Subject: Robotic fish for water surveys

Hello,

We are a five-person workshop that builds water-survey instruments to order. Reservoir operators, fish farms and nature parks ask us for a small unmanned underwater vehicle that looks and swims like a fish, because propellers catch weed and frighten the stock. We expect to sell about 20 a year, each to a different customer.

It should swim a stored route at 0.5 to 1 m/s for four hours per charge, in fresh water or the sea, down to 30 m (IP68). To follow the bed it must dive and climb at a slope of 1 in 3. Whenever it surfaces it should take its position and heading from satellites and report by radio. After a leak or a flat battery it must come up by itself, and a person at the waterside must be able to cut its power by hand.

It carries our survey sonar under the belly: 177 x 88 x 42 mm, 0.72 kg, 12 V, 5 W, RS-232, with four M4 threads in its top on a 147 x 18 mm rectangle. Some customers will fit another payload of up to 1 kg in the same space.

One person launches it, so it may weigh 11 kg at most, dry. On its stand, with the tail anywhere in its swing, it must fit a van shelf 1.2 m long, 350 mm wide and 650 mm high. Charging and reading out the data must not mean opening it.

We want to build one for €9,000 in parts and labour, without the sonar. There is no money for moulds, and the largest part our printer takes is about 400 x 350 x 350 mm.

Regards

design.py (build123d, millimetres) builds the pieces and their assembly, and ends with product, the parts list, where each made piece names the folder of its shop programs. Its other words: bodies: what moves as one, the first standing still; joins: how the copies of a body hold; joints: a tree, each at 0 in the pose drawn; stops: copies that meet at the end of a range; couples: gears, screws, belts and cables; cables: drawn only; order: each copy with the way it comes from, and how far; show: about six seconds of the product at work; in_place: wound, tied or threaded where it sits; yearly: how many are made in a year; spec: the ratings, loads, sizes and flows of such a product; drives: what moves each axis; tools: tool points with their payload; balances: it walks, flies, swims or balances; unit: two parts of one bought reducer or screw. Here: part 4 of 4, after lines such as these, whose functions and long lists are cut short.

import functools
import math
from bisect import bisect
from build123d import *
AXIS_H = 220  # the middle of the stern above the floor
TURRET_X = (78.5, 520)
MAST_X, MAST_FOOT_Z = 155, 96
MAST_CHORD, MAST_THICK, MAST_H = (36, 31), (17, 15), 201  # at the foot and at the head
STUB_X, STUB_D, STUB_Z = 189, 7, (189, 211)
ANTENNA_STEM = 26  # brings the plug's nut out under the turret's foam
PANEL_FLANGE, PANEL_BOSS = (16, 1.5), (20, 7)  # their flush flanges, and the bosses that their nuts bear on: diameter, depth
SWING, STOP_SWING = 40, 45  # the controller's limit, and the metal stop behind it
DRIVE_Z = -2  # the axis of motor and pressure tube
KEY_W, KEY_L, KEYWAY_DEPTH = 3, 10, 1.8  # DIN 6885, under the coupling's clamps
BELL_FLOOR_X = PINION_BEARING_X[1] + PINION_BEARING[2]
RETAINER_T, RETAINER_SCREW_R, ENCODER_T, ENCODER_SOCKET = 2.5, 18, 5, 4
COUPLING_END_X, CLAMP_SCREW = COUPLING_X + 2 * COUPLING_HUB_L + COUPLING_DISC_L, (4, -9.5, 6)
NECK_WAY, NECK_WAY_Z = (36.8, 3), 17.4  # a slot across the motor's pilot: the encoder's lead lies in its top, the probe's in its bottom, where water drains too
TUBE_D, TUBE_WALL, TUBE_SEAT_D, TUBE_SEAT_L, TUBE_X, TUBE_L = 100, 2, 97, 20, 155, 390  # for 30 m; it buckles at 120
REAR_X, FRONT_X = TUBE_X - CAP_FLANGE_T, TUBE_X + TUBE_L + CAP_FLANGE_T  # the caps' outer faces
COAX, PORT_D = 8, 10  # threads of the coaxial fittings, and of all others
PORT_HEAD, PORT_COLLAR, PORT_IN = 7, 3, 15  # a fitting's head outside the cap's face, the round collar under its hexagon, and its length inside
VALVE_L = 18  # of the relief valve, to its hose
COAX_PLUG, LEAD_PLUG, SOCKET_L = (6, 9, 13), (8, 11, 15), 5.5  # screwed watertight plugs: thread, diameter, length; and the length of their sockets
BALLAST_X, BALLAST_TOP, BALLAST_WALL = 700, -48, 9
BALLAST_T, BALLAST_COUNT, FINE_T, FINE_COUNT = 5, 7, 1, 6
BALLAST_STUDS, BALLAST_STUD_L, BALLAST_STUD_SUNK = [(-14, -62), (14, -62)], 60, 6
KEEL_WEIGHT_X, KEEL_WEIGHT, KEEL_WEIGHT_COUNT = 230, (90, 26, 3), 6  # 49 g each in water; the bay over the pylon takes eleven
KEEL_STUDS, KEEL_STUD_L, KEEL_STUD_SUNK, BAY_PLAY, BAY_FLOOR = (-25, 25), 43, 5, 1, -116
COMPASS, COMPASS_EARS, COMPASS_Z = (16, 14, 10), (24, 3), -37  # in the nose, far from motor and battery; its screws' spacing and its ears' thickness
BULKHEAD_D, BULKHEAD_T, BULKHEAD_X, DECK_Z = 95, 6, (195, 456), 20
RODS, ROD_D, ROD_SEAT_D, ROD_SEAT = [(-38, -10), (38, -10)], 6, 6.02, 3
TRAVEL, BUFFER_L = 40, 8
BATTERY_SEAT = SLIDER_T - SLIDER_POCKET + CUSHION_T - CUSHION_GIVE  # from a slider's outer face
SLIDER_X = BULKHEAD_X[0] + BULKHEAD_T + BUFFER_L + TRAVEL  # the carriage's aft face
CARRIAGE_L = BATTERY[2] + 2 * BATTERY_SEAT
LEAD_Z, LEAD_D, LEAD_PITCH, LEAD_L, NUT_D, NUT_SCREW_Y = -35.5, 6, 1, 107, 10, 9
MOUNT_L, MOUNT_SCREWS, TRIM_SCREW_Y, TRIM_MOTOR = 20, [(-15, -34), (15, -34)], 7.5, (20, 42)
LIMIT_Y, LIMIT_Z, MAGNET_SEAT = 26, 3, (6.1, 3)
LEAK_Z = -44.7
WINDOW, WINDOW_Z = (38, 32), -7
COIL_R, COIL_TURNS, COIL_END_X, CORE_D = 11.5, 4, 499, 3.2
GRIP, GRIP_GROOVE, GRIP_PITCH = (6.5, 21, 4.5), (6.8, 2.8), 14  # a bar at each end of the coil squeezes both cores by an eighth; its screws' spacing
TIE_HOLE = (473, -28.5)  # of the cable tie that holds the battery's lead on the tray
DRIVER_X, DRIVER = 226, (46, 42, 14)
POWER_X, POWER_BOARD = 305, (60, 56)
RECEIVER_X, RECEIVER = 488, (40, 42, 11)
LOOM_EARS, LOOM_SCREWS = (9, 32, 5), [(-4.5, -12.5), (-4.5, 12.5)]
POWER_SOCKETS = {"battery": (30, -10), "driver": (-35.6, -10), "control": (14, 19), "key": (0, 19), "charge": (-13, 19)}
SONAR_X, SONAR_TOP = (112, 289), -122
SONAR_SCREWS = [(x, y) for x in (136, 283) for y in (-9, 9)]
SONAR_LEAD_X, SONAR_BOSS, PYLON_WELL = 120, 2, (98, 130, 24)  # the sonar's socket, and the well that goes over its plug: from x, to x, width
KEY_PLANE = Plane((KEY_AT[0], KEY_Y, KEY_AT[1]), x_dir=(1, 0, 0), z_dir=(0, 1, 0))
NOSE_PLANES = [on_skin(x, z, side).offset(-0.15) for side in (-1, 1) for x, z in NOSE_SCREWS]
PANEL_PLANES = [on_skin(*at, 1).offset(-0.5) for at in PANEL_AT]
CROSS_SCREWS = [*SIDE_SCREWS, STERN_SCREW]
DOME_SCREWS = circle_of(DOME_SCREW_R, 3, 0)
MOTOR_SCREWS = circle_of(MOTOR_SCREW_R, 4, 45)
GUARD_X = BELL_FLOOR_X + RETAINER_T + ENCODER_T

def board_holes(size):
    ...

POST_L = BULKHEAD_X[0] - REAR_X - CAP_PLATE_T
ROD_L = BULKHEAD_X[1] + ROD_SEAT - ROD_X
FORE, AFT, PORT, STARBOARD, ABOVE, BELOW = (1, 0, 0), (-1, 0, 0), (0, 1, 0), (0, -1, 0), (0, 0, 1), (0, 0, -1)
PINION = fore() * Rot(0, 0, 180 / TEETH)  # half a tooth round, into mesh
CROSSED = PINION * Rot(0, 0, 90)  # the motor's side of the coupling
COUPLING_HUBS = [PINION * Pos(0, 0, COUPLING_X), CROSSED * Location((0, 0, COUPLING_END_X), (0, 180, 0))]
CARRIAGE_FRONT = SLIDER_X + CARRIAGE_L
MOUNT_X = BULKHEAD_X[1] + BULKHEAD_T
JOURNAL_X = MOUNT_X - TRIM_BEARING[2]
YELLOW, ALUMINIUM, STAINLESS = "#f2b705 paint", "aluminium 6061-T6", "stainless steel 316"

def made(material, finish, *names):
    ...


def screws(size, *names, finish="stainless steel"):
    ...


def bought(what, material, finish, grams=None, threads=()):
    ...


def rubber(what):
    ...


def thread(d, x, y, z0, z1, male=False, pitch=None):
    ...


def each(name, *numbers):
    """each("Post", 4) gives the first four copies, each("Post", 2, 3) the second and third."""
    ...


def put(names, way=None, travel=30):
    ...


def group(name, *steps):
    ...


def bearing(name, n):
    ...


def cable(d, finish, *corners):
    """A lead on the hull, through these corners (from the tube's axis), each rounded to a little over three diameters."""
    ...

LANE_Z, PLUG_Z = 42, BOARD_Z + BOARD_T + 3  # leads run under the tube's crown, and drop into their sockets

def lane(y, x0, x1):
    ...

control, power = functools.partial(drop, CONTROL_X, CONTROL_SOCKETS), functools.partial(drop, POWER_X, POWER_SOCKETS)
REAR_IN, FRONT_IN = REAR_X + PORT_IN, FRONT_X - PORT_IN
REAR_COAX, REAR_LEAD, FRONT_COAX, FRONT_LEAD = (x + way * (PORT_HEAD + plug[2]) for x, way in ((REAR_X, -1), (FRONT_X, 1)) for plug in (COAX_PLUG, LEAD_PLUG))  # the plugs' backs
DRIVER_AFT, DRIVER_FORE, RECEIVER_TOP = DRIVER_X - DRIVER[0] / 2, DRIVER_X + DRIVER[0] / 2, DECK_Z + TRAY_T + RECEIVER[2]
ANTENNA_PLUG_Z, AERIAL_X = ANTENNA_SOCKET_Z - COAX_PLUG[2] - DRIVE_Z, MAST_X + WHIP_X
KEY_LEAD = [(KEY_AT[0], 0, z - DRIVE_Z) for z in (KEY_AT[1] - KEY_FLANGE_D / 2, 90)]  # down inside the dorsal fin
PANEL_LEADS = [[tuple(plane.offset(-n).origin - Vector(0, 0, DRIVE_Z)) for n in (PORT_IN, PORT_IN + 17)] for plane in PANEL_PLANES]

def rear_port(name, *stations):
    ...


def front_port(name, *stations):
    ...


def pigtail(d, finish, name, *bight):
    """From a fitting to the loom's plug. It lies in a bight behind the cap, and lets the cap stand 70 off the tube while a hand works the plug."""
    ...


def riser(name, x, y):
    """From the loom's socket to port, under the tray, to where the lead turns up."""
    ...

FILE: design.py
def battery_core(finish, side):
    """One core of the battery's twin lead. It is coiled between its two clamps, to follow the carriage."""
    shift, pole = side * (CORE_D + 0.2) / 2, POWER_SOCKETS["battery"][1] + 2.5 * side
    start, last, low, edge = CARRIAGE_FRONT + GRIP[0] + 16, 4 * COIL_TURNS, WINDOW_Z - COIL_R, TIE_HOLE[1] - 4 + shift
    turns = [(k, start + shift + (COIL_END_X - start) * (k - 1) / (last - 1), k * math.pi / 2) for k in range(1, last)]
    coil = [["trim" if 2 * k <= last else "hull", [round(x, 1), round(-COIL_R * math.sin(a), 1), round(AXIS_H + DRIVE_Z + WINDOW_Z - COIL_R * math.cos(a), 1)], [0.25, round(-math.cos(a)), round(math.sin(a))]]
            for k, x, a in turns]
    lead = cable(CORE_D, finish, (COIL_END_X + shift, 0, low), (COIL_END_X + shift, edge, low), (COIL_END_X + shift, edge, 27), (357 + shift, edge, 27), (353 + shift, pole, 30),
                 (POWER_X + POWER_SOCKETS["battery"][0] - 7, pole, 30))
    lead["through"][:0] = [*[["trim", [CARRIAGE_FRONT + x, shift, AXIS_H + DRIVE_Z + low], [1, 0, 0]] for x in (-BATTERY_SEAT, GRIP[0])], *coil]
    return lead


SIDES, STERNS, SIDE_FINS = ([f"{side} {piece}-1" for side in ("Starboard", "Port")] for piece in ("side", "stern", "fin"))
INSERTS = {  # copy: the print that it is melted into
    **{f"Nose insert-{n}": "Nose ring-1" for n in range(1, 5)}, **{f"Mast insert-{n}": SIDES[n > 2] for n in range(1, 5)},
    **{f"{name}-{n}": STERNS[n - 1] for name in ("Lug insert", "Tip insert") for n in (1, 2)},
    **{name: "Nose-1" for name in each("Weight insert", 2) + each("Compass insert", 2)}, **{f"Rim insert-{n}": "Stern cover-1" if n < 5 else SIDES[n > 6] for n in range(1, 9)},
    **{name: "Sonar pylon-1" for name in each("Keel insert", 2)}, **{f"Clamp insert-{n}": "Lead anchor-1" if n < 3 else "Lead guide-1" for n in range(1, 5)}}
CORE_FOAM = {"Back foam": "Spine-1", "Belly foam": "Keel-1", "Shoulder foam": "Back foam-{}", "Bilge foam": "Belly foam-{}",  # piece: what it is glued to
             "Stern foam": "Pinion housing-1", "Joint foam": "Motor neck-1"}
FOAM = {**CORE_FOAM, "Flange foam": "Neck foam-{}", "Housing foam": "Pinion housing-1", "Nose foam": "Nose-1", "Turret foam": "Turret rim-{}"}
CROSS_COUNT = len(CROSS_SCREWS)
GEARMOTOR = "brushless gear motor 24 V 75 W with 50:1 planetary reducer, Hall sensors and encoder"
TRIM_GEARMOTOR = "DC gear motor 12 V 4 W 480 rpm with encoder"
LEAD_SET = "lead screw Tr6x1 with machined end and bronze flange nut"
OLDHAM = "Oldham coupling 30 x 33, 9 N m, clamp hubs with keyways, bores 10"
M10, M8 = ([thread(d, 0, 0, 0, -PORT_IN, True)] for d in (PORT_D, COAX))
PANEL_THREAD = [thread(PORT_D, 0, 0, -PANEL_FLANGE[1], -PORT_IN, True)]


def plug_thread(plug, z, way=1, x=0, male=True):
    return [thread(plug[0], x, 0, z, z + way * SOCKET_L, male, plug[0] / 8)]


def bonded_side(n):
    return [put(SIDES[n]), put(STERNS[n], (PORT, STARBOARD)[n], 70), put(SIDE_FINS[n], (STARBOARD, PORT)[n]),
            put([name for name, host in INSERTS.items() if host in (SIDES[n], STERNS[n])], ABOVE, 10)]


def carrier(n, way):
    return group(f"carrier {n}", put(f"Seal carrier-{n}"), put(f"Shaft O-ring-{n}", [-v for v in way], 4), put(f"Shaft seal-{n}", way, 8), put(f"Carrier O-ring-{n}", [-v for v in way], 6))


def turret(n):
    return group(f"turret {n}", put(f"Turret rim-{n}"), put(f"Antenna-{n}", ABOVE, 45), put(each("Antenna screw", 3 * n - 2, 3 * n - 1, 3 * n), BELOW, 15),
                 put(f"Turret foam-{n}", BELOW, 30), put(f"Coax plug-{n + 4}", BELOW, 8))


product = {
    "name": "FishBot robotic fish",
    "yearly": 20,
    "pieces": {
        **made("PA12", YELLOW, "Starboard side", "Port side", "Starboard stern", "Port stern", "Starboard fin", "Port fin", "Nose ring", "Stern cover", "Nose", "Mast", "Tail fin"),
        **made("PA12", "black paint", "Sonar pylon"),
        **made("PA12", "white plastic", "Trim mount", "Lead guide", "Lead anchor", "Lead clamp", "Coupling guard"),
        **made(ALUMINIUM, "gold anodised", "Turret rim"),
        **made(ALUMINIUM, "black anodised", "Fork", "Fin plate", "Lower arm", "Fork hub", "Hub pilot", "Gear housing", "Seal carrier", "Pinion housing", "Motor neck", "Rear cap", "Front cap"),
        **made(ALUMINIUM, "anodised aluminium", "Pressure tube", "Frame ring", "Spine", "Keel"),
        **made(ALUMINIUM, "aluminium", "Bearing retainer", "Rear bulkhead", "Front bulkhead", "Tie bar", "Tray"),
        **made(STAINLESS, "stainless steel", "Tail shaft", "Pinion shaft", "Trim weight", "Fine weight", "Keel weight"),
        **made("acetal (POM)", "white plastic", "Slider"),
        **made("foam", "#d9cfa8 foam", "Neck foam", *FOAM),  # rigid closed-cell PMI foam of 75 kg/m3, sealed with resin
        **made("foam", "black foam", "Battery cushion"),
        **made("FR4", "green", "Power board", "Controller board"),
        **made("acrylic", "clear", "Rear cradle plate", "Front cradle plate", "Cradle beam"),
        **made("rubber EPDM", "black rubber", "Rear pad", "Front pad"),
        **screws("ISO4762 M2.5x6", "Trim motor screw"), **screws("ISO4762 M2.5x8", "Tip screw", "Clamp screw"), **screws("ISO4762 M2.5x12", "Retainer screw"),
        **screws("ISO4762 M3x8", "Lug screw", "Frame screw", "Mount screw", "Compass screw"), **screws("ISO4762 M3x8", "Shaft end screw", finish="blackened steel"),
        **screws("ISO4762 M3x10", "Antenna screw", "Rail screw", "Rod screw", "Anode screw"), **screws("ISO4762 M3x12", "Post screw", "Nut screw", "Anchor screw"),
        **screws("ISO4762 M3x20", "Cross screw", "Tie screw"), **screws("ISO4762 M4x10", "Sonar screw"), **screws("ISO4762 M4x12", "Coupling screw"),
        **screws("ISO4762 M4x75", "Housing screw"), **screws(f"ROD M4x{BALLAST_STUD_L}", "Weight stud"), **screws(f"ROD M3x{KEEL_STUD_L}", "Keel stud"),
        **screws("ISO7380 M3x6", "Board screw", "Module screw", "Socket screw"), **screws("ISO7380 M3x8", "Dorsal screw", "Tray screw"), **screws("ISO7380 M3x10", "Arm screw", "Mast screw"),
        **screws("ISO7380 M3x12", "Jaw screw"), **screws("ISO7380 M3x16", "Fin screw"), **screws("ISO7380 M4x8", "Rim screw"), **screws("ISO7380 M4x12", "Neck screw"), **screws("ISO7380 M4x40", "Pylon screw"),
        **screws("ISO10642 M2.5x8", "Carrier screw", finish="blackened steel"), **screws("ISO10642 M3x8", "Motor screw"), **screws("ISO10642 M3x10", "Nose screw"),
        **screws("ISO4032 M3", "Dorsal nut"), **screws("ISO10511 M3", "Cross nut", "Fin nut", "Keel nut"), **screws("ISO10511 M4", "Pylon nut", "Weight nut"), **screws("ISO4035 M10", "Panel nut"),
        **{name: {"bought": "INSERT M3x5"} for name in ("Nose insert", "Lug insert", "Mast insert", "Compass insert", "Keel insert")},
        **{name: {"bought": "INSERT M2.5x4"} for name in ("Tip insert", "Clamp insert")}, **{name: {"bought": "INSERT M4x6"} for name in ("Rim insert", "Weight insert")},
        "Standoff": {"bought": "STANDOFF M3x6"}, "Limit magnet": {"bought": "MAGNET 6x3"},
        **{f"{name} {ring} ring": bought(size, "stainless steel 420", "stainless steel")
           for name, size in (("Bearing", "BEARING 6900"), ("Pinion bearing", "BEARING 6902"), ("Trim bearing", "BEARING 624")) for ring in ("inner", "outer")},
        "Shim": bought("shim ring DIN 988 16x22x0.3", "steel", "steel"), "Housing shim": bought("aluminium shim ring 35x45x0.3", "aluminium 5052-H32", "aluminium"),
        "Cable tie": bought("cable tie 2.5 x 100", "PA66", "black plastic"), "Foam tie": bought("releasable cable tie 3.6 x 450", "PA66", "black plastic"),
        "Anode": bought("sacrificial zinc button anode 20 x 8", "zinc", "zinc"),
        "Cap O-ring": rubber("ORING 91x2.5"), "Port O-ring": rubber("ORING 10x1.5"), "Coax O-ring": rubber("ORING 8x1.5"), "Shaft O-ring": rubber("ORING 9.5x1.5"),
        "Carrier O-ring": rubber("ORING 19x1.5"), "Housing O-ring": rubber("ORING 32x1.5"), "Neck aft O-ring": rubber("ORING 39x1.5"), "Neck fore O-ring": rubber("ORING 41x1.5"),
        "Shaft seal": rubber("spring-loaded rotary pressure seal 10x16x4, 5 bar"), "Buffer": bought("rubber buffer sleeve 6x10x8", "rubber NBR", "black rubber"),
        "Mitre gear": bought("carburised mitre gear, module 1.5, 20 teeth, hexagon bore 11", "case-hardening steel 16MnCr5", "steel", 24),  # a stock gear; its maker finishes bore and hub
        "Coupling key": bought(f"parallel key DIN 6885 A 3x3x{KEY_L}", "steel C45", "steel"),
        "Coupling hub": bought(OLDHAM, "aluminium 7075-T6", "aluminium", 19, [{**thread(4, 0, 0, 0, 0), "from": [-0.5, *CLAMP_SCREW[1:]], "to": [-9, *CLAMP_SCREW[1:]]}]),
        "Coupling disc": bought(OLDHAM, "acetal (POM)", "black plastic", 7),
        "Gearhead": bought(GEARMOTOR, "steel", "steel", 190, [thread(3, x, y, 0, 6) for x, y in MOTOR_SCREWS]),
        "Gearhead shaft": bought(GEARMOTOR, "steel", "steel", 12),
        "Tail motor": bought(GEARMOTOR, "steel", "black paint", 240), "Motor encoder": bought(GEARMOTOR, "PBT-GF30", "dark grey plastic", 15),
        "Tail encoder": bought("absolute magnetic ring encoder 3.3 V, SPI", "PBT-GF30", "blue plastic", 9),
        "Encoder magnet": bought("encoder ring magnet on a hub, bore 10", "steel", "nickel", 5),
        "Lead screw": bought(LEAD_SET, "stainless steel 304", "stainless steel", 22),
        "Lead nut": bought(LEAD_SET, "phosphor bronze", "bronze", 10),
        "Trim motor": bought(TRIM_GEARMOTOR, "steel", "steel", 45, [thread(2.5, way * TRIM_SCREW_Y, 0, 0, 4.5) for way in (-1, 1)]),
        "Trim motor shaft": bought(TRIM_GEARMOTOR, "steel", "steel", 2),
        "Trim coupling": bought("clamp shaft coupling 4 x 4", ALUMINIUM, "aluminium", 3),
        "Guide rod": bought(f"ground shaft 6 h6 x {ROD_L}, both ends tapped M3", "stainless steel 420", "stainless steel", 57, [thread(3, 0, 0, 0, 9), thread(3, 0, 0, ROD_L, ROD_L - 9)]),
        "Post": bought(f"hexagon spacer M3 x {POST_L}, male and female", ALUMINIUM, "aluminium", 2.5, [thread(3, 0, 0, 0, -6, True), thread(3, 0, 0, POST_L, POST_L - 8)]),
        "Limit switch": bought("Hall limit switch M5, 3.3 V", "brass C360", "nickel", 3, [thread(5, 0, 0, -BULKHEAD_T, 6, True)]),
        "Leak probe": bought("self-adhesive leak probe", "PC", "red plastic"),
        "Battery": bought("lithium-ion pack 6S2P 21700, 22.2 V 10 Ah, with its own 15 A fuse, protection board and thermistor", "PVC", "blue plastic", 890),
        "Servo driver": bought("brushless servo driver 24 V, 5 A, 15 A peak, CAN", ALUMINIUM, "dark grey paint", 45, [thread(3, x, y, 0, 6) for x, y in board_holes(DRIVER)]),
        "Satellite receiver": bought("two-antenna GNSS heading receiver 5 V 1 W", ALUMINIUM, "aluminium", 25, [thread(3, x, y, 0, 6) for x, y in board_holes(RECEIVER)]),
        "Hull connector": bought("potted M10 bulkhead connector, 4 poles of 3 A, keyed, 10 bar", ALUMINIUM, "red anodised", 7, M10 + plug_thread(LEAD_PLUG, PORT_HEAD)),
        "Coax connector": bought("potted M8 coaxial bulkhead connector, 50 ohm, to 3 GHz, 10 bar", ALUMINIUM, "red anodised", 5, M8 + plug_thread(COAX_PLUG, PORT_HEAD)),
        "Lead plug": bought("moulded M8 plug with hexagon coupling nut, 4 poles of 3 A, keyed, 10 bar", "PA6-GF30", "black plastic", 3, plug_thread(LEAD_PLUG, 0, male=False)),
        "Coax plug": bought("moulded M6 coaxial plug with hexagon coupling nut, 50 ohm, 10 bar", "PA6-GF30", "black plastic", 2, plug_thread(COAX_PLUG, 0, male=False)),
        "Loom socket": bought("keyed socket, 12 poles of 3 A and one 50 ohm coaxial contact", "PA66", "black plastic", 4, [thread(3, x, y, 0, LOOM_EARS[2]) for x, y in LOOM_SCREWS]),
        "Loom plug": bought("keyed plug with thumb latch, 12 poles of 3 A and one 50 ohm coaxial contact", "PA66", "white plastic", 2),
        "Compass": bought("potted three-axis compass 3.3 V, I2C", "ABS", "black plastic", 5),
        "Charging socket": bought("potted M10 panel charging socket 25.2 V 3 A with sealing cap and lead, 10 bar", "acetal (POM)", "black plastic", 6, PANEL_THREAD),
        "Vacuum nipple": bought("M10 panel nipple for 4 mm hose, push-in behind", "acetal (POM)", "blue plastic", 2, PANEL_THREAD),
        "Depth sensor": bought("M10 pressure sensor 0 to 10 bar, 3.3 V, I2C", ALUMINIUM, "red anodised", 8, M10),
        "Relief valve": bought("M10 relief and evacuation check valve, opens outward at 0.1 bar, with bleed screw and push-in for 4 mm hose", ALUMINIUM, "blue anodised", 8, M10),
        "Key switch": bought("slim flanged potted reed key switch 30 V 0.5 A with steel keeper and side lead", "stainless steel 430", "black paint", 3), "Magnet key": bought("magnet key 10 with a pull knob", "NdFeB", "red plastic", 3),
        "Antenna": bought("potted marine GNSS antenna, 75 mm, socket on a stem", "ASA", "white plastic", 122, [thread(3, x, y, 0, 7) for x, y in DOME_SCREWS] + plug_thread(COAX_PLUG, -ANTENNA_STEM, -1)),
        "Mast aerial": bought("flexible potted whip aerial 868 MHz", "TPU", YELLOW, 13, plug_thread(COAX_PLUG, 0, -1)), "Stub aerial": bought("potted stub aerial 2.4 GHz", "ABS", YELLOW, 2),
        "Sonar": bought("survey sonar 12 V 5 W, RS-232, rated to 100 m", "acetal (POM)", "black plastic", 720,
                        [thread(4, x, y, 0, -8) for x, y in SONAR_SCREWS] + plug_thread(LEAD_PLUG, SONAR_BOSS, x=SONAR_LEAD_X)),
    },
    "bodies": {
        "hull": ["Pressure tube-1"],
        "tail": ["Tail shaft-1", "Mitre gear-1", *each("Bearing inner ring", 2), *each("Fork hub", 2), *each("Hub pilot", 2), *each("Shaft end screw", 2),
                 "Fork-1", "Lower arm-1", "Jaw screw-1", *each("Arm screw", 6), "Tail fin-1", "Fin plate-1", *each("Fin screw", 2), *each("Fin nut", 2)],
        "pinion": ["Pinion shaft-1", "Mitre gear-2", *each("Pinion bearing inner ring", 2), "Encoder magnet-1", *each("Coupling key", 2), *each("Coupling hub", 2), *each("Coupling screw", 2),
                   "Coupling disc-1", "Gearhead shaft-1"],
        "trim": ["Battery-1", *each("Slider", 2), *each("Limit magnet", 2), *each("Battery cushion", 2), *each("Tie bar", 2), *each("Tie screw", 4), "Lead nut-1", *each("Nut screw", 2),
                 "Lead anchor-1", *each("Anchor screw", 2), "Lead clamp-1", *each("Clamp insert", 2), *each("Clamp screw", 2)],
        "trim screw": ["Lead screw-1", "Trim bearing inner ring-1", "Trim coupling-1", "Trim motor shaft-1"],
    },
    "joins": [  # threads in metal take threadlocker inside the tube and an anti-corrosion sealant outside it, all but the anode's
        *[[plate, "Cradle beam-1", "glue"] for plate in ("Rear cradle plate-1", "Front cradle plate-1")],
        *[[f"{end} pad-1", f"{end} cradle plate-1", "glue"] for end in ("Rear", "Front")],
        *[[side, other, "glue"] for others in (STERNS, SIDE_FINS) for side, other in zip(SIDES, others)],
        *[[name, host, "press"] for name, host in INSERTS.items()],  # knurled, and melted in
        ["Mast aerial-1", "Mast-1", "glue"], ["Key switch-1", SIDES[1], "glue"], ["Magnet key-1", "Key switch-1", "magnet"],
        *[[f"{piece}-{n}", host.format(n), "glue"] for piece, host in FOAM.items() for n in (1, 2)],
        *[[f"{name} inner ring-{n}", shaft, "press"] for name, shaft in (("Bearing", "Tail shaft-1"), ("Pinion bearing", "Pinion shaft-1")) for n in (1, 2)],
        *[[f"Shaft seal-{n}", f"Seal carrier-{n}", "press"] for n in (1, 2)],
        ["Mitre gear-1", "Tail shaft-1", "glue"], ["Mitre gear-2", "Pinion shaft-1", "glue"], ["Encoder magnet-1", "Pinion shaft-1", "glue"],  # retaining compound, which fills the hexagons' play
        ["Coupling hub-1", "Pinion shaft-1", "clamp"], ["Coupling hub-2", "Gearhead shaft-1", "clamp"],
        ["Trim bearing inner ring-1", "Lead screw-1", "press"], ["Trim coupling-1", "Lead screw-1", "clamp"], ["Trim coupling-1", "Trim motor shaft-1", "clamp"],
        *[[f"Buffer-{n}", f"Guide rod-{2 - n % 2}", "press"] for n in range(1, 5)],
        *[[name, "Tray-1", "press"] for name in each("Standoff", 8)], ["Lead guide-1", "Front bulkhead-1", "glue"], ["Loom plug-1", "Loom socket-1", "snap"],
        *[[name, host, "glue"] for name, host in zip(each("Leak probe", 3), ("Front bulkhead-1", "Rear bulkhead-1", "Pinion housing-1"))],
        ["Cable tie-1", "Tray-1", "tie"], *[["Foam tie-1", name, "tie"] for name in each("Neck foam", 2)],
    ],
    "joints": [
        {"name": "tail", "type": "hinge", "on": "hull", "moves": "tail", "at": [0, 0, AXIS_H], "axis": [0, 0, 1], "range": [-STOP_SWING, STOP_SWING]},
        {"name": "pinion", "type": "hinge", "on": "hull", "moves": "pinion", "at": [BELL_FLOOR_X, 0, AXIS_H + DRIVE_Z], "axis": [1, 0, 0]},
        {"name": "trim", "type": "slide", "on": "hull", "moves": "trim", "at": [SLIDER_X + CARRIAGE_L / 2, 0, AXIS_H + DRIVE_Z + RODS[0][1]], "axis": [1, 0, 0], "range": [-TRAVEL, TRAVEL]},
        {"name": "trim screw", "type": "hinge", "on": "hull", "moves": "trim screw", "at": [JOURNAL_X, 0, AXIS_H + DRIVE_Z + LEAD_Z], "axis": [1, 0, 0]},
    ],
    "stops": [{"joint": "trim", "at": -TRAVEL, "between": ["Slider-1", "Buffer-1"]}, {"joint": "trim", "at": TRAVEL, "between": ["Slider-2", "Buffer-3"]},
              *[{"joint": "tail", "at": way * STOP_SWING, "between": ["Fork hub-1", "Seal carrier-1"]} for way in (-1, 1)]],
    "couples": [
        {"follows": "pinion", "drive": "tail", "ratio": -1, "between": ["Mitre gear-2", "Mitre gear-1"]},
        {"follows": "trim screw", "drive": "trim", "ratio": -360 / LEAD_PITCH, "between": ["Lead screw-1", "Lead nut-1"], "unit": True},
    ],
    "drives": [  # 0.11 N m x 50 x 0.7 x 0.95; 0.05 N m on a 1 mm lead at 0.2
        {"joint": "tail", "by": ["Gearhead-1", "Gearhead shaft-1"], "rated": 3.6, "peak": 8, "speed": 720},
        {"joint": "trim", "by": ["Trim motor-1", "Trim motor shaft-1"], "rated": 60, "peak": 120, "speed": 8},
    ],
    # The payload takes the sonar's place, and plates come off the keel above it to make up its weight in water
    "tools": [{"on": "Tail fin-1", "at": [-147, 0, AXIS_H - 17], "payload_kg": 0}, {"on": "Sonar pylon-1", "at": [sum(SONAR_X) / 2, 0, AXIS_H + SONAR_TOP], "payload_kg": 1}],
    "balances": True,
    # Rails. Battery 22.2 V, with a 15 A fuse inside the pack and a slow 10 A fuse in a holder on the power board; a 2 A charger feeds it through the socket in the skin, a 4 A fuse and a diode.
    # Main rail 22.2 V, through a MOSFET that is on only while the magnetic key is in: pulling the key stops everything.
    # Drive rail 22.2 V, 4 A and 10 A peak, through a second MOSFET that the controller enables:
    #   servo driver -> tail motor (phases), motor encoder and Hall sensors.
    # 12 V 2 A from the main rail to the controller: trim motor's bridge (1 A peak), and the sonar through a switch that limits it to 0.8 A.
    # On the controller, 5 V 1 A: satellite receiver; 3.3 V 0.6 A: processor, radio, inertial unit, 1 GB of flash for the survey and tail encoder (SPI),
    #   depth sensor and barometer (I2C), limit switches, trim encoder, and through 10k the leak probes behind the shaft seals and at both ends of the tube;
    #   the compass on an I2C bus of its own, through a switch that limits it to 0.1 A.
    # The controller talks CAN to the servo driver. No axis has a brake. The trim homes on a limit switch, and its encoder counts from there.
    # Aerial leads are coaxial, each through a fitting of its own; signal leads have 2 to 6 cores, and each ends in a keyed plug; on the controller only leads of one pin-out share a plug.
    # The tail encoder's and the drive probe's leads lie in the coupling guard's lanes. Their plugs pass the bare neck's pilot bore, and the leads are laid in its slot,
    #   before the motor goes in; the pinion housing hangs on them meanwhile, and they are drawn forward as it closes on the neck.
    # Outside leads are plugged to the caps, and laid in the seam's holes, before the fairing closes. Each has 100 of slack, so that a spanner turns its other plug
    #   in the open: at the turrets, the mast and the sonar, and at the front cap for the nose's compass and the port side's key and socket
    # A hand pump on the skin's nipple draws the hull down through hose and check valve, and the barometer tells by radio whether it holds. The bleed screw lets air in for repairs.
    "cables": [
        battery_core("red rubber", 1), battery_core("black rubber", -1),
        *[cable(CORE_D, finish, (POWER_X + POWER_SOCKETS["driver"][0] + 7, y, 30), (DRIVER_FORE, y, 30)) for finish, y in (("red rubber", -7.5), ("black rubber", -12.5))],  # drive rail
        cable(3.5, "black rubber", (184, -5, 14), (184, -8, 29), (DRIVER_AFT, -8, 29)),  # motor phases
        cable(2.5, "grey rubber", (189, 4, 14.5), (189, 5, 28), (DRIVER_AFT, 5, 28)),  # motor encoder and Hall sensors
        cable(2, "grey rubber", (DRIVER_FORE, 12, 29), (258, 12, 29), *lane(12, 268, 380), *control("driver")),  # CAN
        cable(2.4, "red rubber", *power("control")[::-1], *control("power")),  # 12 V, enable and battery voltage
        cable(2, "blue rubber", (GUARD_X + ENCODER_SOCKET, 0, NECK_WAY_Z), (178, 0, NECK_WAY_Z), (182, 0, LANE_Z + 2), (392, 6, LANE_Z + 2), *control("encoder")),
        cable(2, "yellow rubber", (BULKHEAD_X[0] - 6, -LIMIT_Y, LIMIT_Z), (180, -LIMIT_Y, LIMIT_Z), (180, -25, 30), (200, -17, LANE_Z - 1), (365, -17, LANE_Z - 1), *control("aft limit")),
        cable(2, "yellow rubber", (MOUNT_X + 6, LIMIT_Y, LIMIT_Z), (507, LIMIT_Y, LIMIT_Z), (507, 29, 32), (503, 12, LANE_Z + 2.5), (450, 15, LANE_Z + 1.5), *control("fore limit")),
        cable(3.2, "grey rubber", (514, -6, LEAD_Z + 8), (509, -29, 3), (509, -29, 30), (488, -21, 39), (461, -16, LANE_Z), *control("trim")),  # trim motor and its encoder
        cable(1.6, "white rubber", (MOUNT_X + 1, -5, LEAK_Z), (468, -14, -44.3), (475, -24, -37), (514, -34, -24), (514, -29, 32), (506, -11, LANE_Z + 1), (446, -11, LANE_Z + 1), *control("fore leak")),
        cable(1.6, "white rubber", (BULKHEAD_X[0] - 2, -2, LEAK_Z), (186, -14, -43), (186, -33, -30), (186, -44, -6), (186, -42, 14), (190, -33, 29), (208, -26, 36), (398, -26, 36), *control("aft leak")),
        cable(1.6, "white rubber", (BELL_FLOOR_X + 2, 0, -NECK_WAY_Z), (172, 0, -NECK_WAY_Z), (172, -21, -15), (172, -21, 24), (196, -22.5, 38.5), (392, -22.5, 38.5), *control("drive leak")),
        cable(2, "grey rubber", (RECEIVER_X - 12, 10, RECEIVER_TOP), (RECEIVER_X - 12, 10, LANE_Z - 1.5), *control("receiver")),
        pigtail(1.8, "white rubber", "key", 529, (528, 1, -40), (537, -12, -38), 535),
        pigtail(1.8, "green rubber", "depth", 523, (520, -29, -1), (518, -39, 27), (537, -19, 32), 535),
        pigtail(2.4, "red rubber", "charge", 533, (509, 20, 12), (524, -5, -18), (538, -9, -3), 537),
        pigtail(1.8, "green rubber", "compass", 518, (516, -9, -17), (519, -17, -34), (536, -6, -19), 535),
        pigtail(1.8, "brown rubber", "antenna", 521, (515, 6, 30), (523, 34, 17), (539, 43, 8), 536),
        cable(1.8, "white rubber", *riser("key", 488, 30.5), (488, 30.5, 29.5), (325, 31, 29.5), (316, 24, 36), *power("key")),
        cable(2.4, "red rubber", *riser("charge", 485, 34), (485, 34, 31), (317, 32, 33), (304, 20, 38), *power("charge")),
        cable(1.8, "green rubber", *riser("depth", 491, 27.5), (491, 27.5, 34), (458, 9, 39.5), (432, -10, 40), *control("depth")),
        cable(1.8, "green rubber", *riser("compass", 494, 27.5), (494, 27.5, 37.5), (477, 17, 37), *control("compass")),
        cable(1.8, "brown rubber", *riser("antenna", 497, 27.5), (497, 27.5, 36), (RECEIVER_X + 10, 4, LANE_Z - 1), (RECEIVER_X + 10, 4, RECEIVER_TOP)),
        cable(1.8, "brown rubber", *rear_port("antenna", REAR_IN, 170), (192, -4, LANE_Z + 2.5), (410, -4, LANE_Z + 4), (RECEIVER_X - 6, -4, LANE_Z + 4), (RECEIVER_X - 6, -4, RECEIVER_TOP)),
        cable(1.8, "brown rubber", *rear_port("radio", REAR_IN, 168), *lane(9, 186, 355), *control("radio")),
        cable(1.8, "brown rubber", *rear_port("wifi", REAR_IN, 180), (200, 3, LANE_Z - 2), (395, 1, LANE_Z - 2), *control("wifi")),
        cable(2.4, "black rubber", *rear_port("sonar", REAR_IN, 176), (176, 28, -14), (176, 28, 14), (176, 28, 32), (210, 23.5, 39.5), (404, 23.5, 39.5), *control("sonar")),
        # Outside the tube, under the fairing
        cable(2.8, "black rubber", (TURRET_X[0], 0, ANTENNA_PLUG_Z), (TURRET_X[0], 0, 64), (101, -5, 52), *rear_port("antenna", 116, REAR_COAX)),
        cable(2.8, "black rubber", (TURRET_X[1], 0, ANTENNA_PLUG_Z), (TURRET_X[1], 0, 68), (526, 14, 58), (540, 13, 53), (590, 13, 53), *front_port("antenna", 590, FRONT_COAX)),
        cable(2, "black rubber", (AERIAL_X, 0, MAST_FOOT_Z - COAX_PLUG[2] - DRIVE_Z), (AERIAL_X, 0, 78), (119, 0, 78), *rear_port("radio", 119, REAR_COAX)),
        cable(2, "black rubber", (STUB_X, 0, STUB_Z[0] - 10 - DRIVE_Z), (STUB_X, 0, 93), (170, 0, 74), (144, 0, 74), (116, 6, 73), (116, 6, 52), *rear_port("wifi", 116, REAR_COAX)),
        cable(4, "black rubber", (SONAR_LEAD_X, 0, SONAR_TOP + SONAR_BOSS + LEAD_PLUG[2] - DRIVE_Z), (SONAR_LEAD_X, 0, -76), (112, 0, -56), *rear_port("sonar", 112, REAR_LEAD)),
        cable(2, "black rubber", *KEY_LEAD, (262, 6, 91.5), (367, 6, 90.8), (436, 6, 88.1), (500, 20, 76), (540, 22, 51), (600, 22, 51), *front_port("key", 600, FRONT_LEAD)),  # over the back foam
        cable(3.5, "black rubber", *PANEL_LEADS[0], (591, 32, -56), (591, 34, 0), *front_port("charge", 591, FRONT_LEAD)),
        cable(4, "blue rubber", *PANEL_LEADS[1], (592, 6, -72), *front_port("relief", 592, FRONT_X + VALVE_L)),  # the vacuum hose
        cable(2.5, "black rubber", (BALLAST_X - COMPASS[2], 0, COMPASS_Z - DRIVE_Z), (602, 0, COMPASS_Z - DRIVE_Z), *front_port("compass", 602, FRONT_LEAD)),
    ],
    "order": [
        carrier(1, ABOVE), carrier(2, BELOW),
        group("tail shaft", put("Tail shaft"), put(bearing("Bearing", 2), BELOW, 25)),
        group("gearbox", put("Gear housing"), {"put": ["Mitre gear-1"], "path": [[0, 0, -13.9], [50, 0, 0]]},
              put("@tail shaft", BELOW, 70), put(bearing("Bearing", 1), ABOVE, 25), put("Shim-1", ABOVE, 18), put("Shim-2", BELOW, 18), put("@carrier 1", ABOVE, 18), put("@carrier 2", BELOW, 18),
              put(each("Carrier screw", 4), ABOVE, 12), put(each("Carrier screw", 5, 6, 7, 8), BELOW, 12)),
        group("pinion shaft", put("Pinion shaft"), put(bearing("Pinion bearing", 1), AFT, 20), put(bearing("Pinion bearing", 2), FORE), put("Encoder magnet", FORE, 25),
              put("Bearing retainer", FORE, 25), put("Tail encoder", FORE, 25), put("Coupling key-1", PINION.y_axis.direction, 6), put("Coupling hub-1", FORE, 15),
              put("Coupling screw-1", COUPLING_HUBS[0].x_axis.direction, 22)),
        group("pinion", put("Pinion housing"), put("Leak probe-3", FORE, 50), put("@pinion shaft", FORE, 80), put(each("Retainer screw", 4), FORE, 55), put("Coupling guard", FORE, 45),
              put("Mitre gear-2", AFT, 15), put("Housing shim", AFT, 25), put("Housing O-ring", AFT, 25)),
        group("drive", put("Motor neck"), put(["Gearhead", "Gearhead shaft", "Tail motor", "Motor encoder"], FORE, 100), put(each("Motor screw", 4), AFT, 15),
              put("Coupling key-2", CROSSED.y_axis.direction, 2.5), put("Coupling hub-2", AFT, 15), put("Coupling screw-2", COUPLING_HUBS[1].x_axis.direction, 22), put("Coupling disc", AFT, 10),
              put("Neck aft O-ring", AFT, 35), put("Neck fore O-ring", FORE, 60), put("@pinion", AFT, 40), put("@gearbox", AFT, 30), put(each("Housing screw", 4), AFT, 80)),
        group("guides", put("Rear bulkhead"), put(each("Guide rod", 2), FORE, 10), put(each("Rod screw", 2), AFT, 15), put("Limit switch-1", AFT, 20), put("Leak probe-2", AFT, 5), put(each("Buffer", 2), FORE, ROD_L)),
        *[group(f"slider {n}", put(f"Slider-{n}"), put(f"Limit magnet-{n}", way, 12), put(f"Battery cushion-{n}", way, 10)) for n, way in ((1, FORE), (2, AFT))],
        group("anchor", put("Lead anchor"), put(each("Clamp insert", 2), ABOVE, 8)),
        group("sleeve", put("Lead guide"), put(each("Clamp insert", 3, 4), ABOVE, 8)),
        group("carriage", put("@slider 2"), put(["Lead nut", "Lead screw"], FORE, 65), put(each("Nut screw", 2), FORE, 15), put("@anchor", FORE, 10), put(each("Anchor screw", 2), FORE, 15),
              put("Battery", AFT, 10), put("Lead clamp-1", ABOVE, 10), put(each("Clamp screw", 2), ABOVE, 12), put(each("Tie bar", 2), AFT, 10), put(each("Tie screw", 3, 4), FORE, 25),
              put("@slider 1", AFT, 10), put(each("Tie screw", 2), AFT, 25)),
        group("bulkhead", put("Front bulkhead"), put("Limit switch-2", FORE, 20), put("Leak probe-1", FORE, 5), put("@sleeve", FORE, 15)),
        group("trim motor", put("Trim mount"), put(["Trim motor", "Trim motor shaft"], FORE, 15), put(each("Trim motor screw", 2), AFT, 25)),
        group("tray", put("Tray"), put(each("Standoff", 8), BELOW, 10), put(["Servo driver", "Satellite receiver"], ABOVE, 10), put(each("Module screw", 8), BELOW, 10),
              put("Loom socket", BELOW, 10), put(each("Socket screw", 2), ABOVE, 10),
              put(["Power board", "Controller board"], ABOVE, 10), put(each("Board screw", 8), ABOVE, 10)),
        group("front cap", put("Front cap"), put(each("Cap O-ring", 4, 3), AFT, 20), put([*each("Port O-ring", 2, 3, 4, 5, 6), "Coax O-ring-4"], FORE, 5),
              put([*each("Hull connector", 2, 3, 4), "Coax connector-4", "Depth sensor", "Relief valve"], FORE, 20), put("Frame ring-2", FORE, 25), put(each("Frame screw", 5, 6, 7, 8), FORE, 12)),
        group("pylon", put("Sonar pylon"), put(each("Keel insert", 2), ABOVE, 20), put(each("Keel stud", 2), ABOVE, 20)),
        *[group(f"neck foam {n}", put(f"Neck foam-{n}"), put(f"Flange foam-{n}", FORE, 10)) for n in (1, 2)],
        group("nose ring", put("Nose ring"), *[put(f"Nose insert-{n + 1}", plane.z_dir, 10) for n, plane in enumerate(NOSE_PLANES)]),
        group("starboard side", *bonded_side(0)),

        group("port side", *bonded_side(1), put("Key switch", STARBOARD, 20),
              *[step for n, (name, plane) in enumerate(zip(("Charging socket", "Vacuum nipple"), PANEL_PLANES), 1) for step in (put(name, plane.z_dir, 20), put(f"Panel nut-{n}", -plane.z_dir, 10))],
              put(each("Cross nut", CROSS_COUNT) + each("Dorsal nut", 3), PORT, 50)),
        group("stern cover", put("Stern cover"), put(each("Rim insert", 4), ABOVE, 10)),
        group("mast", put("Mast"), put("Mast aerial", ABOVE, MAST_H + 10), put("Coax plug-7", BELOW, 8)),
        turret(1), turret(2),
        group("nose", put("Nose"), put(each("Weight insert", 2) + each("Compass insert", 2), AFT, 125), put("Compass", AFT, 125), put(each("Compass screw", 2), AFT, 130), put(each("Weight stud", 2), AFT, 130),
              *[put(name, AFT, 125) for name in each("Fine weight", FINE_COUNT) + each("Trim weight", BALLAST_COUNT)], put(each("Weight nut", 2), AFT, 100), put(each("Nose foam", 2), AFT, 140)),
        group("belly unit", put("Sonar"), put("Lead plug-5", ABOVE, 8), put("@pylon", ABOVE, 45), put(each("Sonar screw", 4), ABOVE, 40),
              *[put(name, ABOVE, 45) for name in each("Keel weight", KEEL_WEIGHT_COUNT)], put(each("Keel nut", 2), ABOVE, 30)),
        group("fish", put("Rear cap"), put(each("Cap O-ring", 2), FORE, 20), put(["Port O-ring-1", *each("Coax O-ring", 3)], AFT, 5), put(["Hull connector-1", *each("Coax connector", 3)], AFT, 20),
              put("Frame ring-1", AFT, 25), put(each("Frame screw", 4), AFT, 12), put("@drive", AFT, 70), put(each("Neck screw", 4), AFT, 15),
              put(each("Post", 4), FORE, 50), put("@guides", FORE, 15), put(each("Post screw", 4), FORE, 15),
              put("@carriage", FORE, 220), put(each("Buffer", 3, 4), FORE, 25), put("@bulkhead", FORE), put(each("Rod screw", 3, 4), FORE, 15),
              put(["Trim bearing inner ring", "Trim bearing outer ring"], FORE, 20), put("Trim coupling", FORE, 15), put("@trim motor", FORE, 25), put(each("Mount screw", 2), FORE, 15),
              put("Lead clamp-2", ABOVE, 10), put(each("Clamp screw", 3, 4), ABOVE, 12),
              put("@tray", ABOVE, 15), put(each("Tray screw", 4), ABOVE, 12), {"put": ["Cable tie-1"], "in_place": "tied"}, put("Pressure tube", FORE, TUBE_L),
              put("Loom plug", FORE, 35), put("@front cap", FORE),
              put("Spine", ABOVE, 25), put("Keel", BELOW, 30), put(each("Rail screw", 4), AFT, 14), put(each("Rail screw", 5, 6, 7, 8), FORE, 14),
              put(["Lead plug-1", *each("Coax plug", 3)], AFT, 8), put([*each("Lead plug", 2, 3, 4), "Coax plug-4"], FORE, 8),
              *[put(f"{piece}-{n}", way, 60) for piece in CORE_FOAM for n, way in ((1, STARBOARD), (2, PORT))], put("Housing foam-1", ABOVE, 40), put("Housing foam-2", BELOW, 40),
              put("@neck foam 1", STARBOARD, 60), put("@neck foam 2", PORT, 60), {"put": ["Foam tie-1"], "in_place": "tied"},
              put("@starboard side", STARBOARD, 70), put("Stub aerial", PORT, 10), put("@nose ring", PORT, 110), put("@port side", PORT, 70), put(each("Cross screw", CROSS_COUNT) + each("Dorsal screw", 3), STARBOARD, 60),
              put("@stern cover", ABOVE, 110), put(each("Tip screw", 2), ABOVE, 40), put(each("Lug screw", 2), ABOVE, 45),
              put("@mast", ABOVE, 15), put(each("Mast screw", 4), ABOVE, 12), put(["@turret 1"], ABOVE, 45), put(["@turret 2"], ABOVE, 45), put(each("Rim screw", 8), ABOVE, 12),
              put("@nose", FORE, 40), *[put(f"Nose screw-{n + 1}", plane.z_dir, 12) for n, plane in enumerate(NOSE_PLANES)],
              put("Anode", BELOW, 15), put("Anode screw", BELOW, 15),
              put("@belly unit", BELOW, 50), put(each("Pylon screw", 2), STARBOARD, 45), put(each("Pylon nut", 2), PORT, 12),
              put("Fork hub-1", ABOVE, 25), put("Fork", AFT, 50), put("Hub pilot-1", ABOVE, 15), put("Shaft end screw-1", ABOVE, 15), put(each("Arm screw", 3), ABOVE, 14),
              put("Fork hub-2", BELOW, 25), put("Hub pilot-2", BELOW, 15), put("Shaft end screw-2", BELOW, 15),
              put("Lower arm", BELOW, 35), put(each("Arm screw", 4, 5, 6), BELOW, 14), put("Jaw screw", STARBOARD, 14),
              put("Tail fin", AFT), put("Fin plate", PORT, 10), put(each("Fin screw", 2), STARBOARD, 20), put(each("Fin nut", 2), PORT, 10), put("Magnet key", KEY_PLANE.z_dir, 12)),
        put("Cradle beam"), put("Rear cradle plate", AFT, 15), put("Front cradle plate", FORE, 15), put(["Rear pad", "Front pad"], ABOVE, 90), put("@fish", ABOVE, 150),
    ],
    "show": [
        *[{"move": {"tail": angle, "trim": 3 * (k + 1)}, "seconds": 0.4} for k, angle in enumerate((25, -25, 25, -25, 25, -25, SWING))],
        *[{"move": {"tail": angle, "trim": 3 * (6 - k)}, "seconds": 0.4} for k, angle in enumerate((0, SWING, 0, -SWING, 0, -SWING, 0))],
    ],
    "spec": {"size": [1000, 206, 550], "grams": 9000, "volts": 22.2, "ip": 68, "run_hours": 4,
             "loads": [{"joint": "tail", "newton_metres": 3.6}]},
}
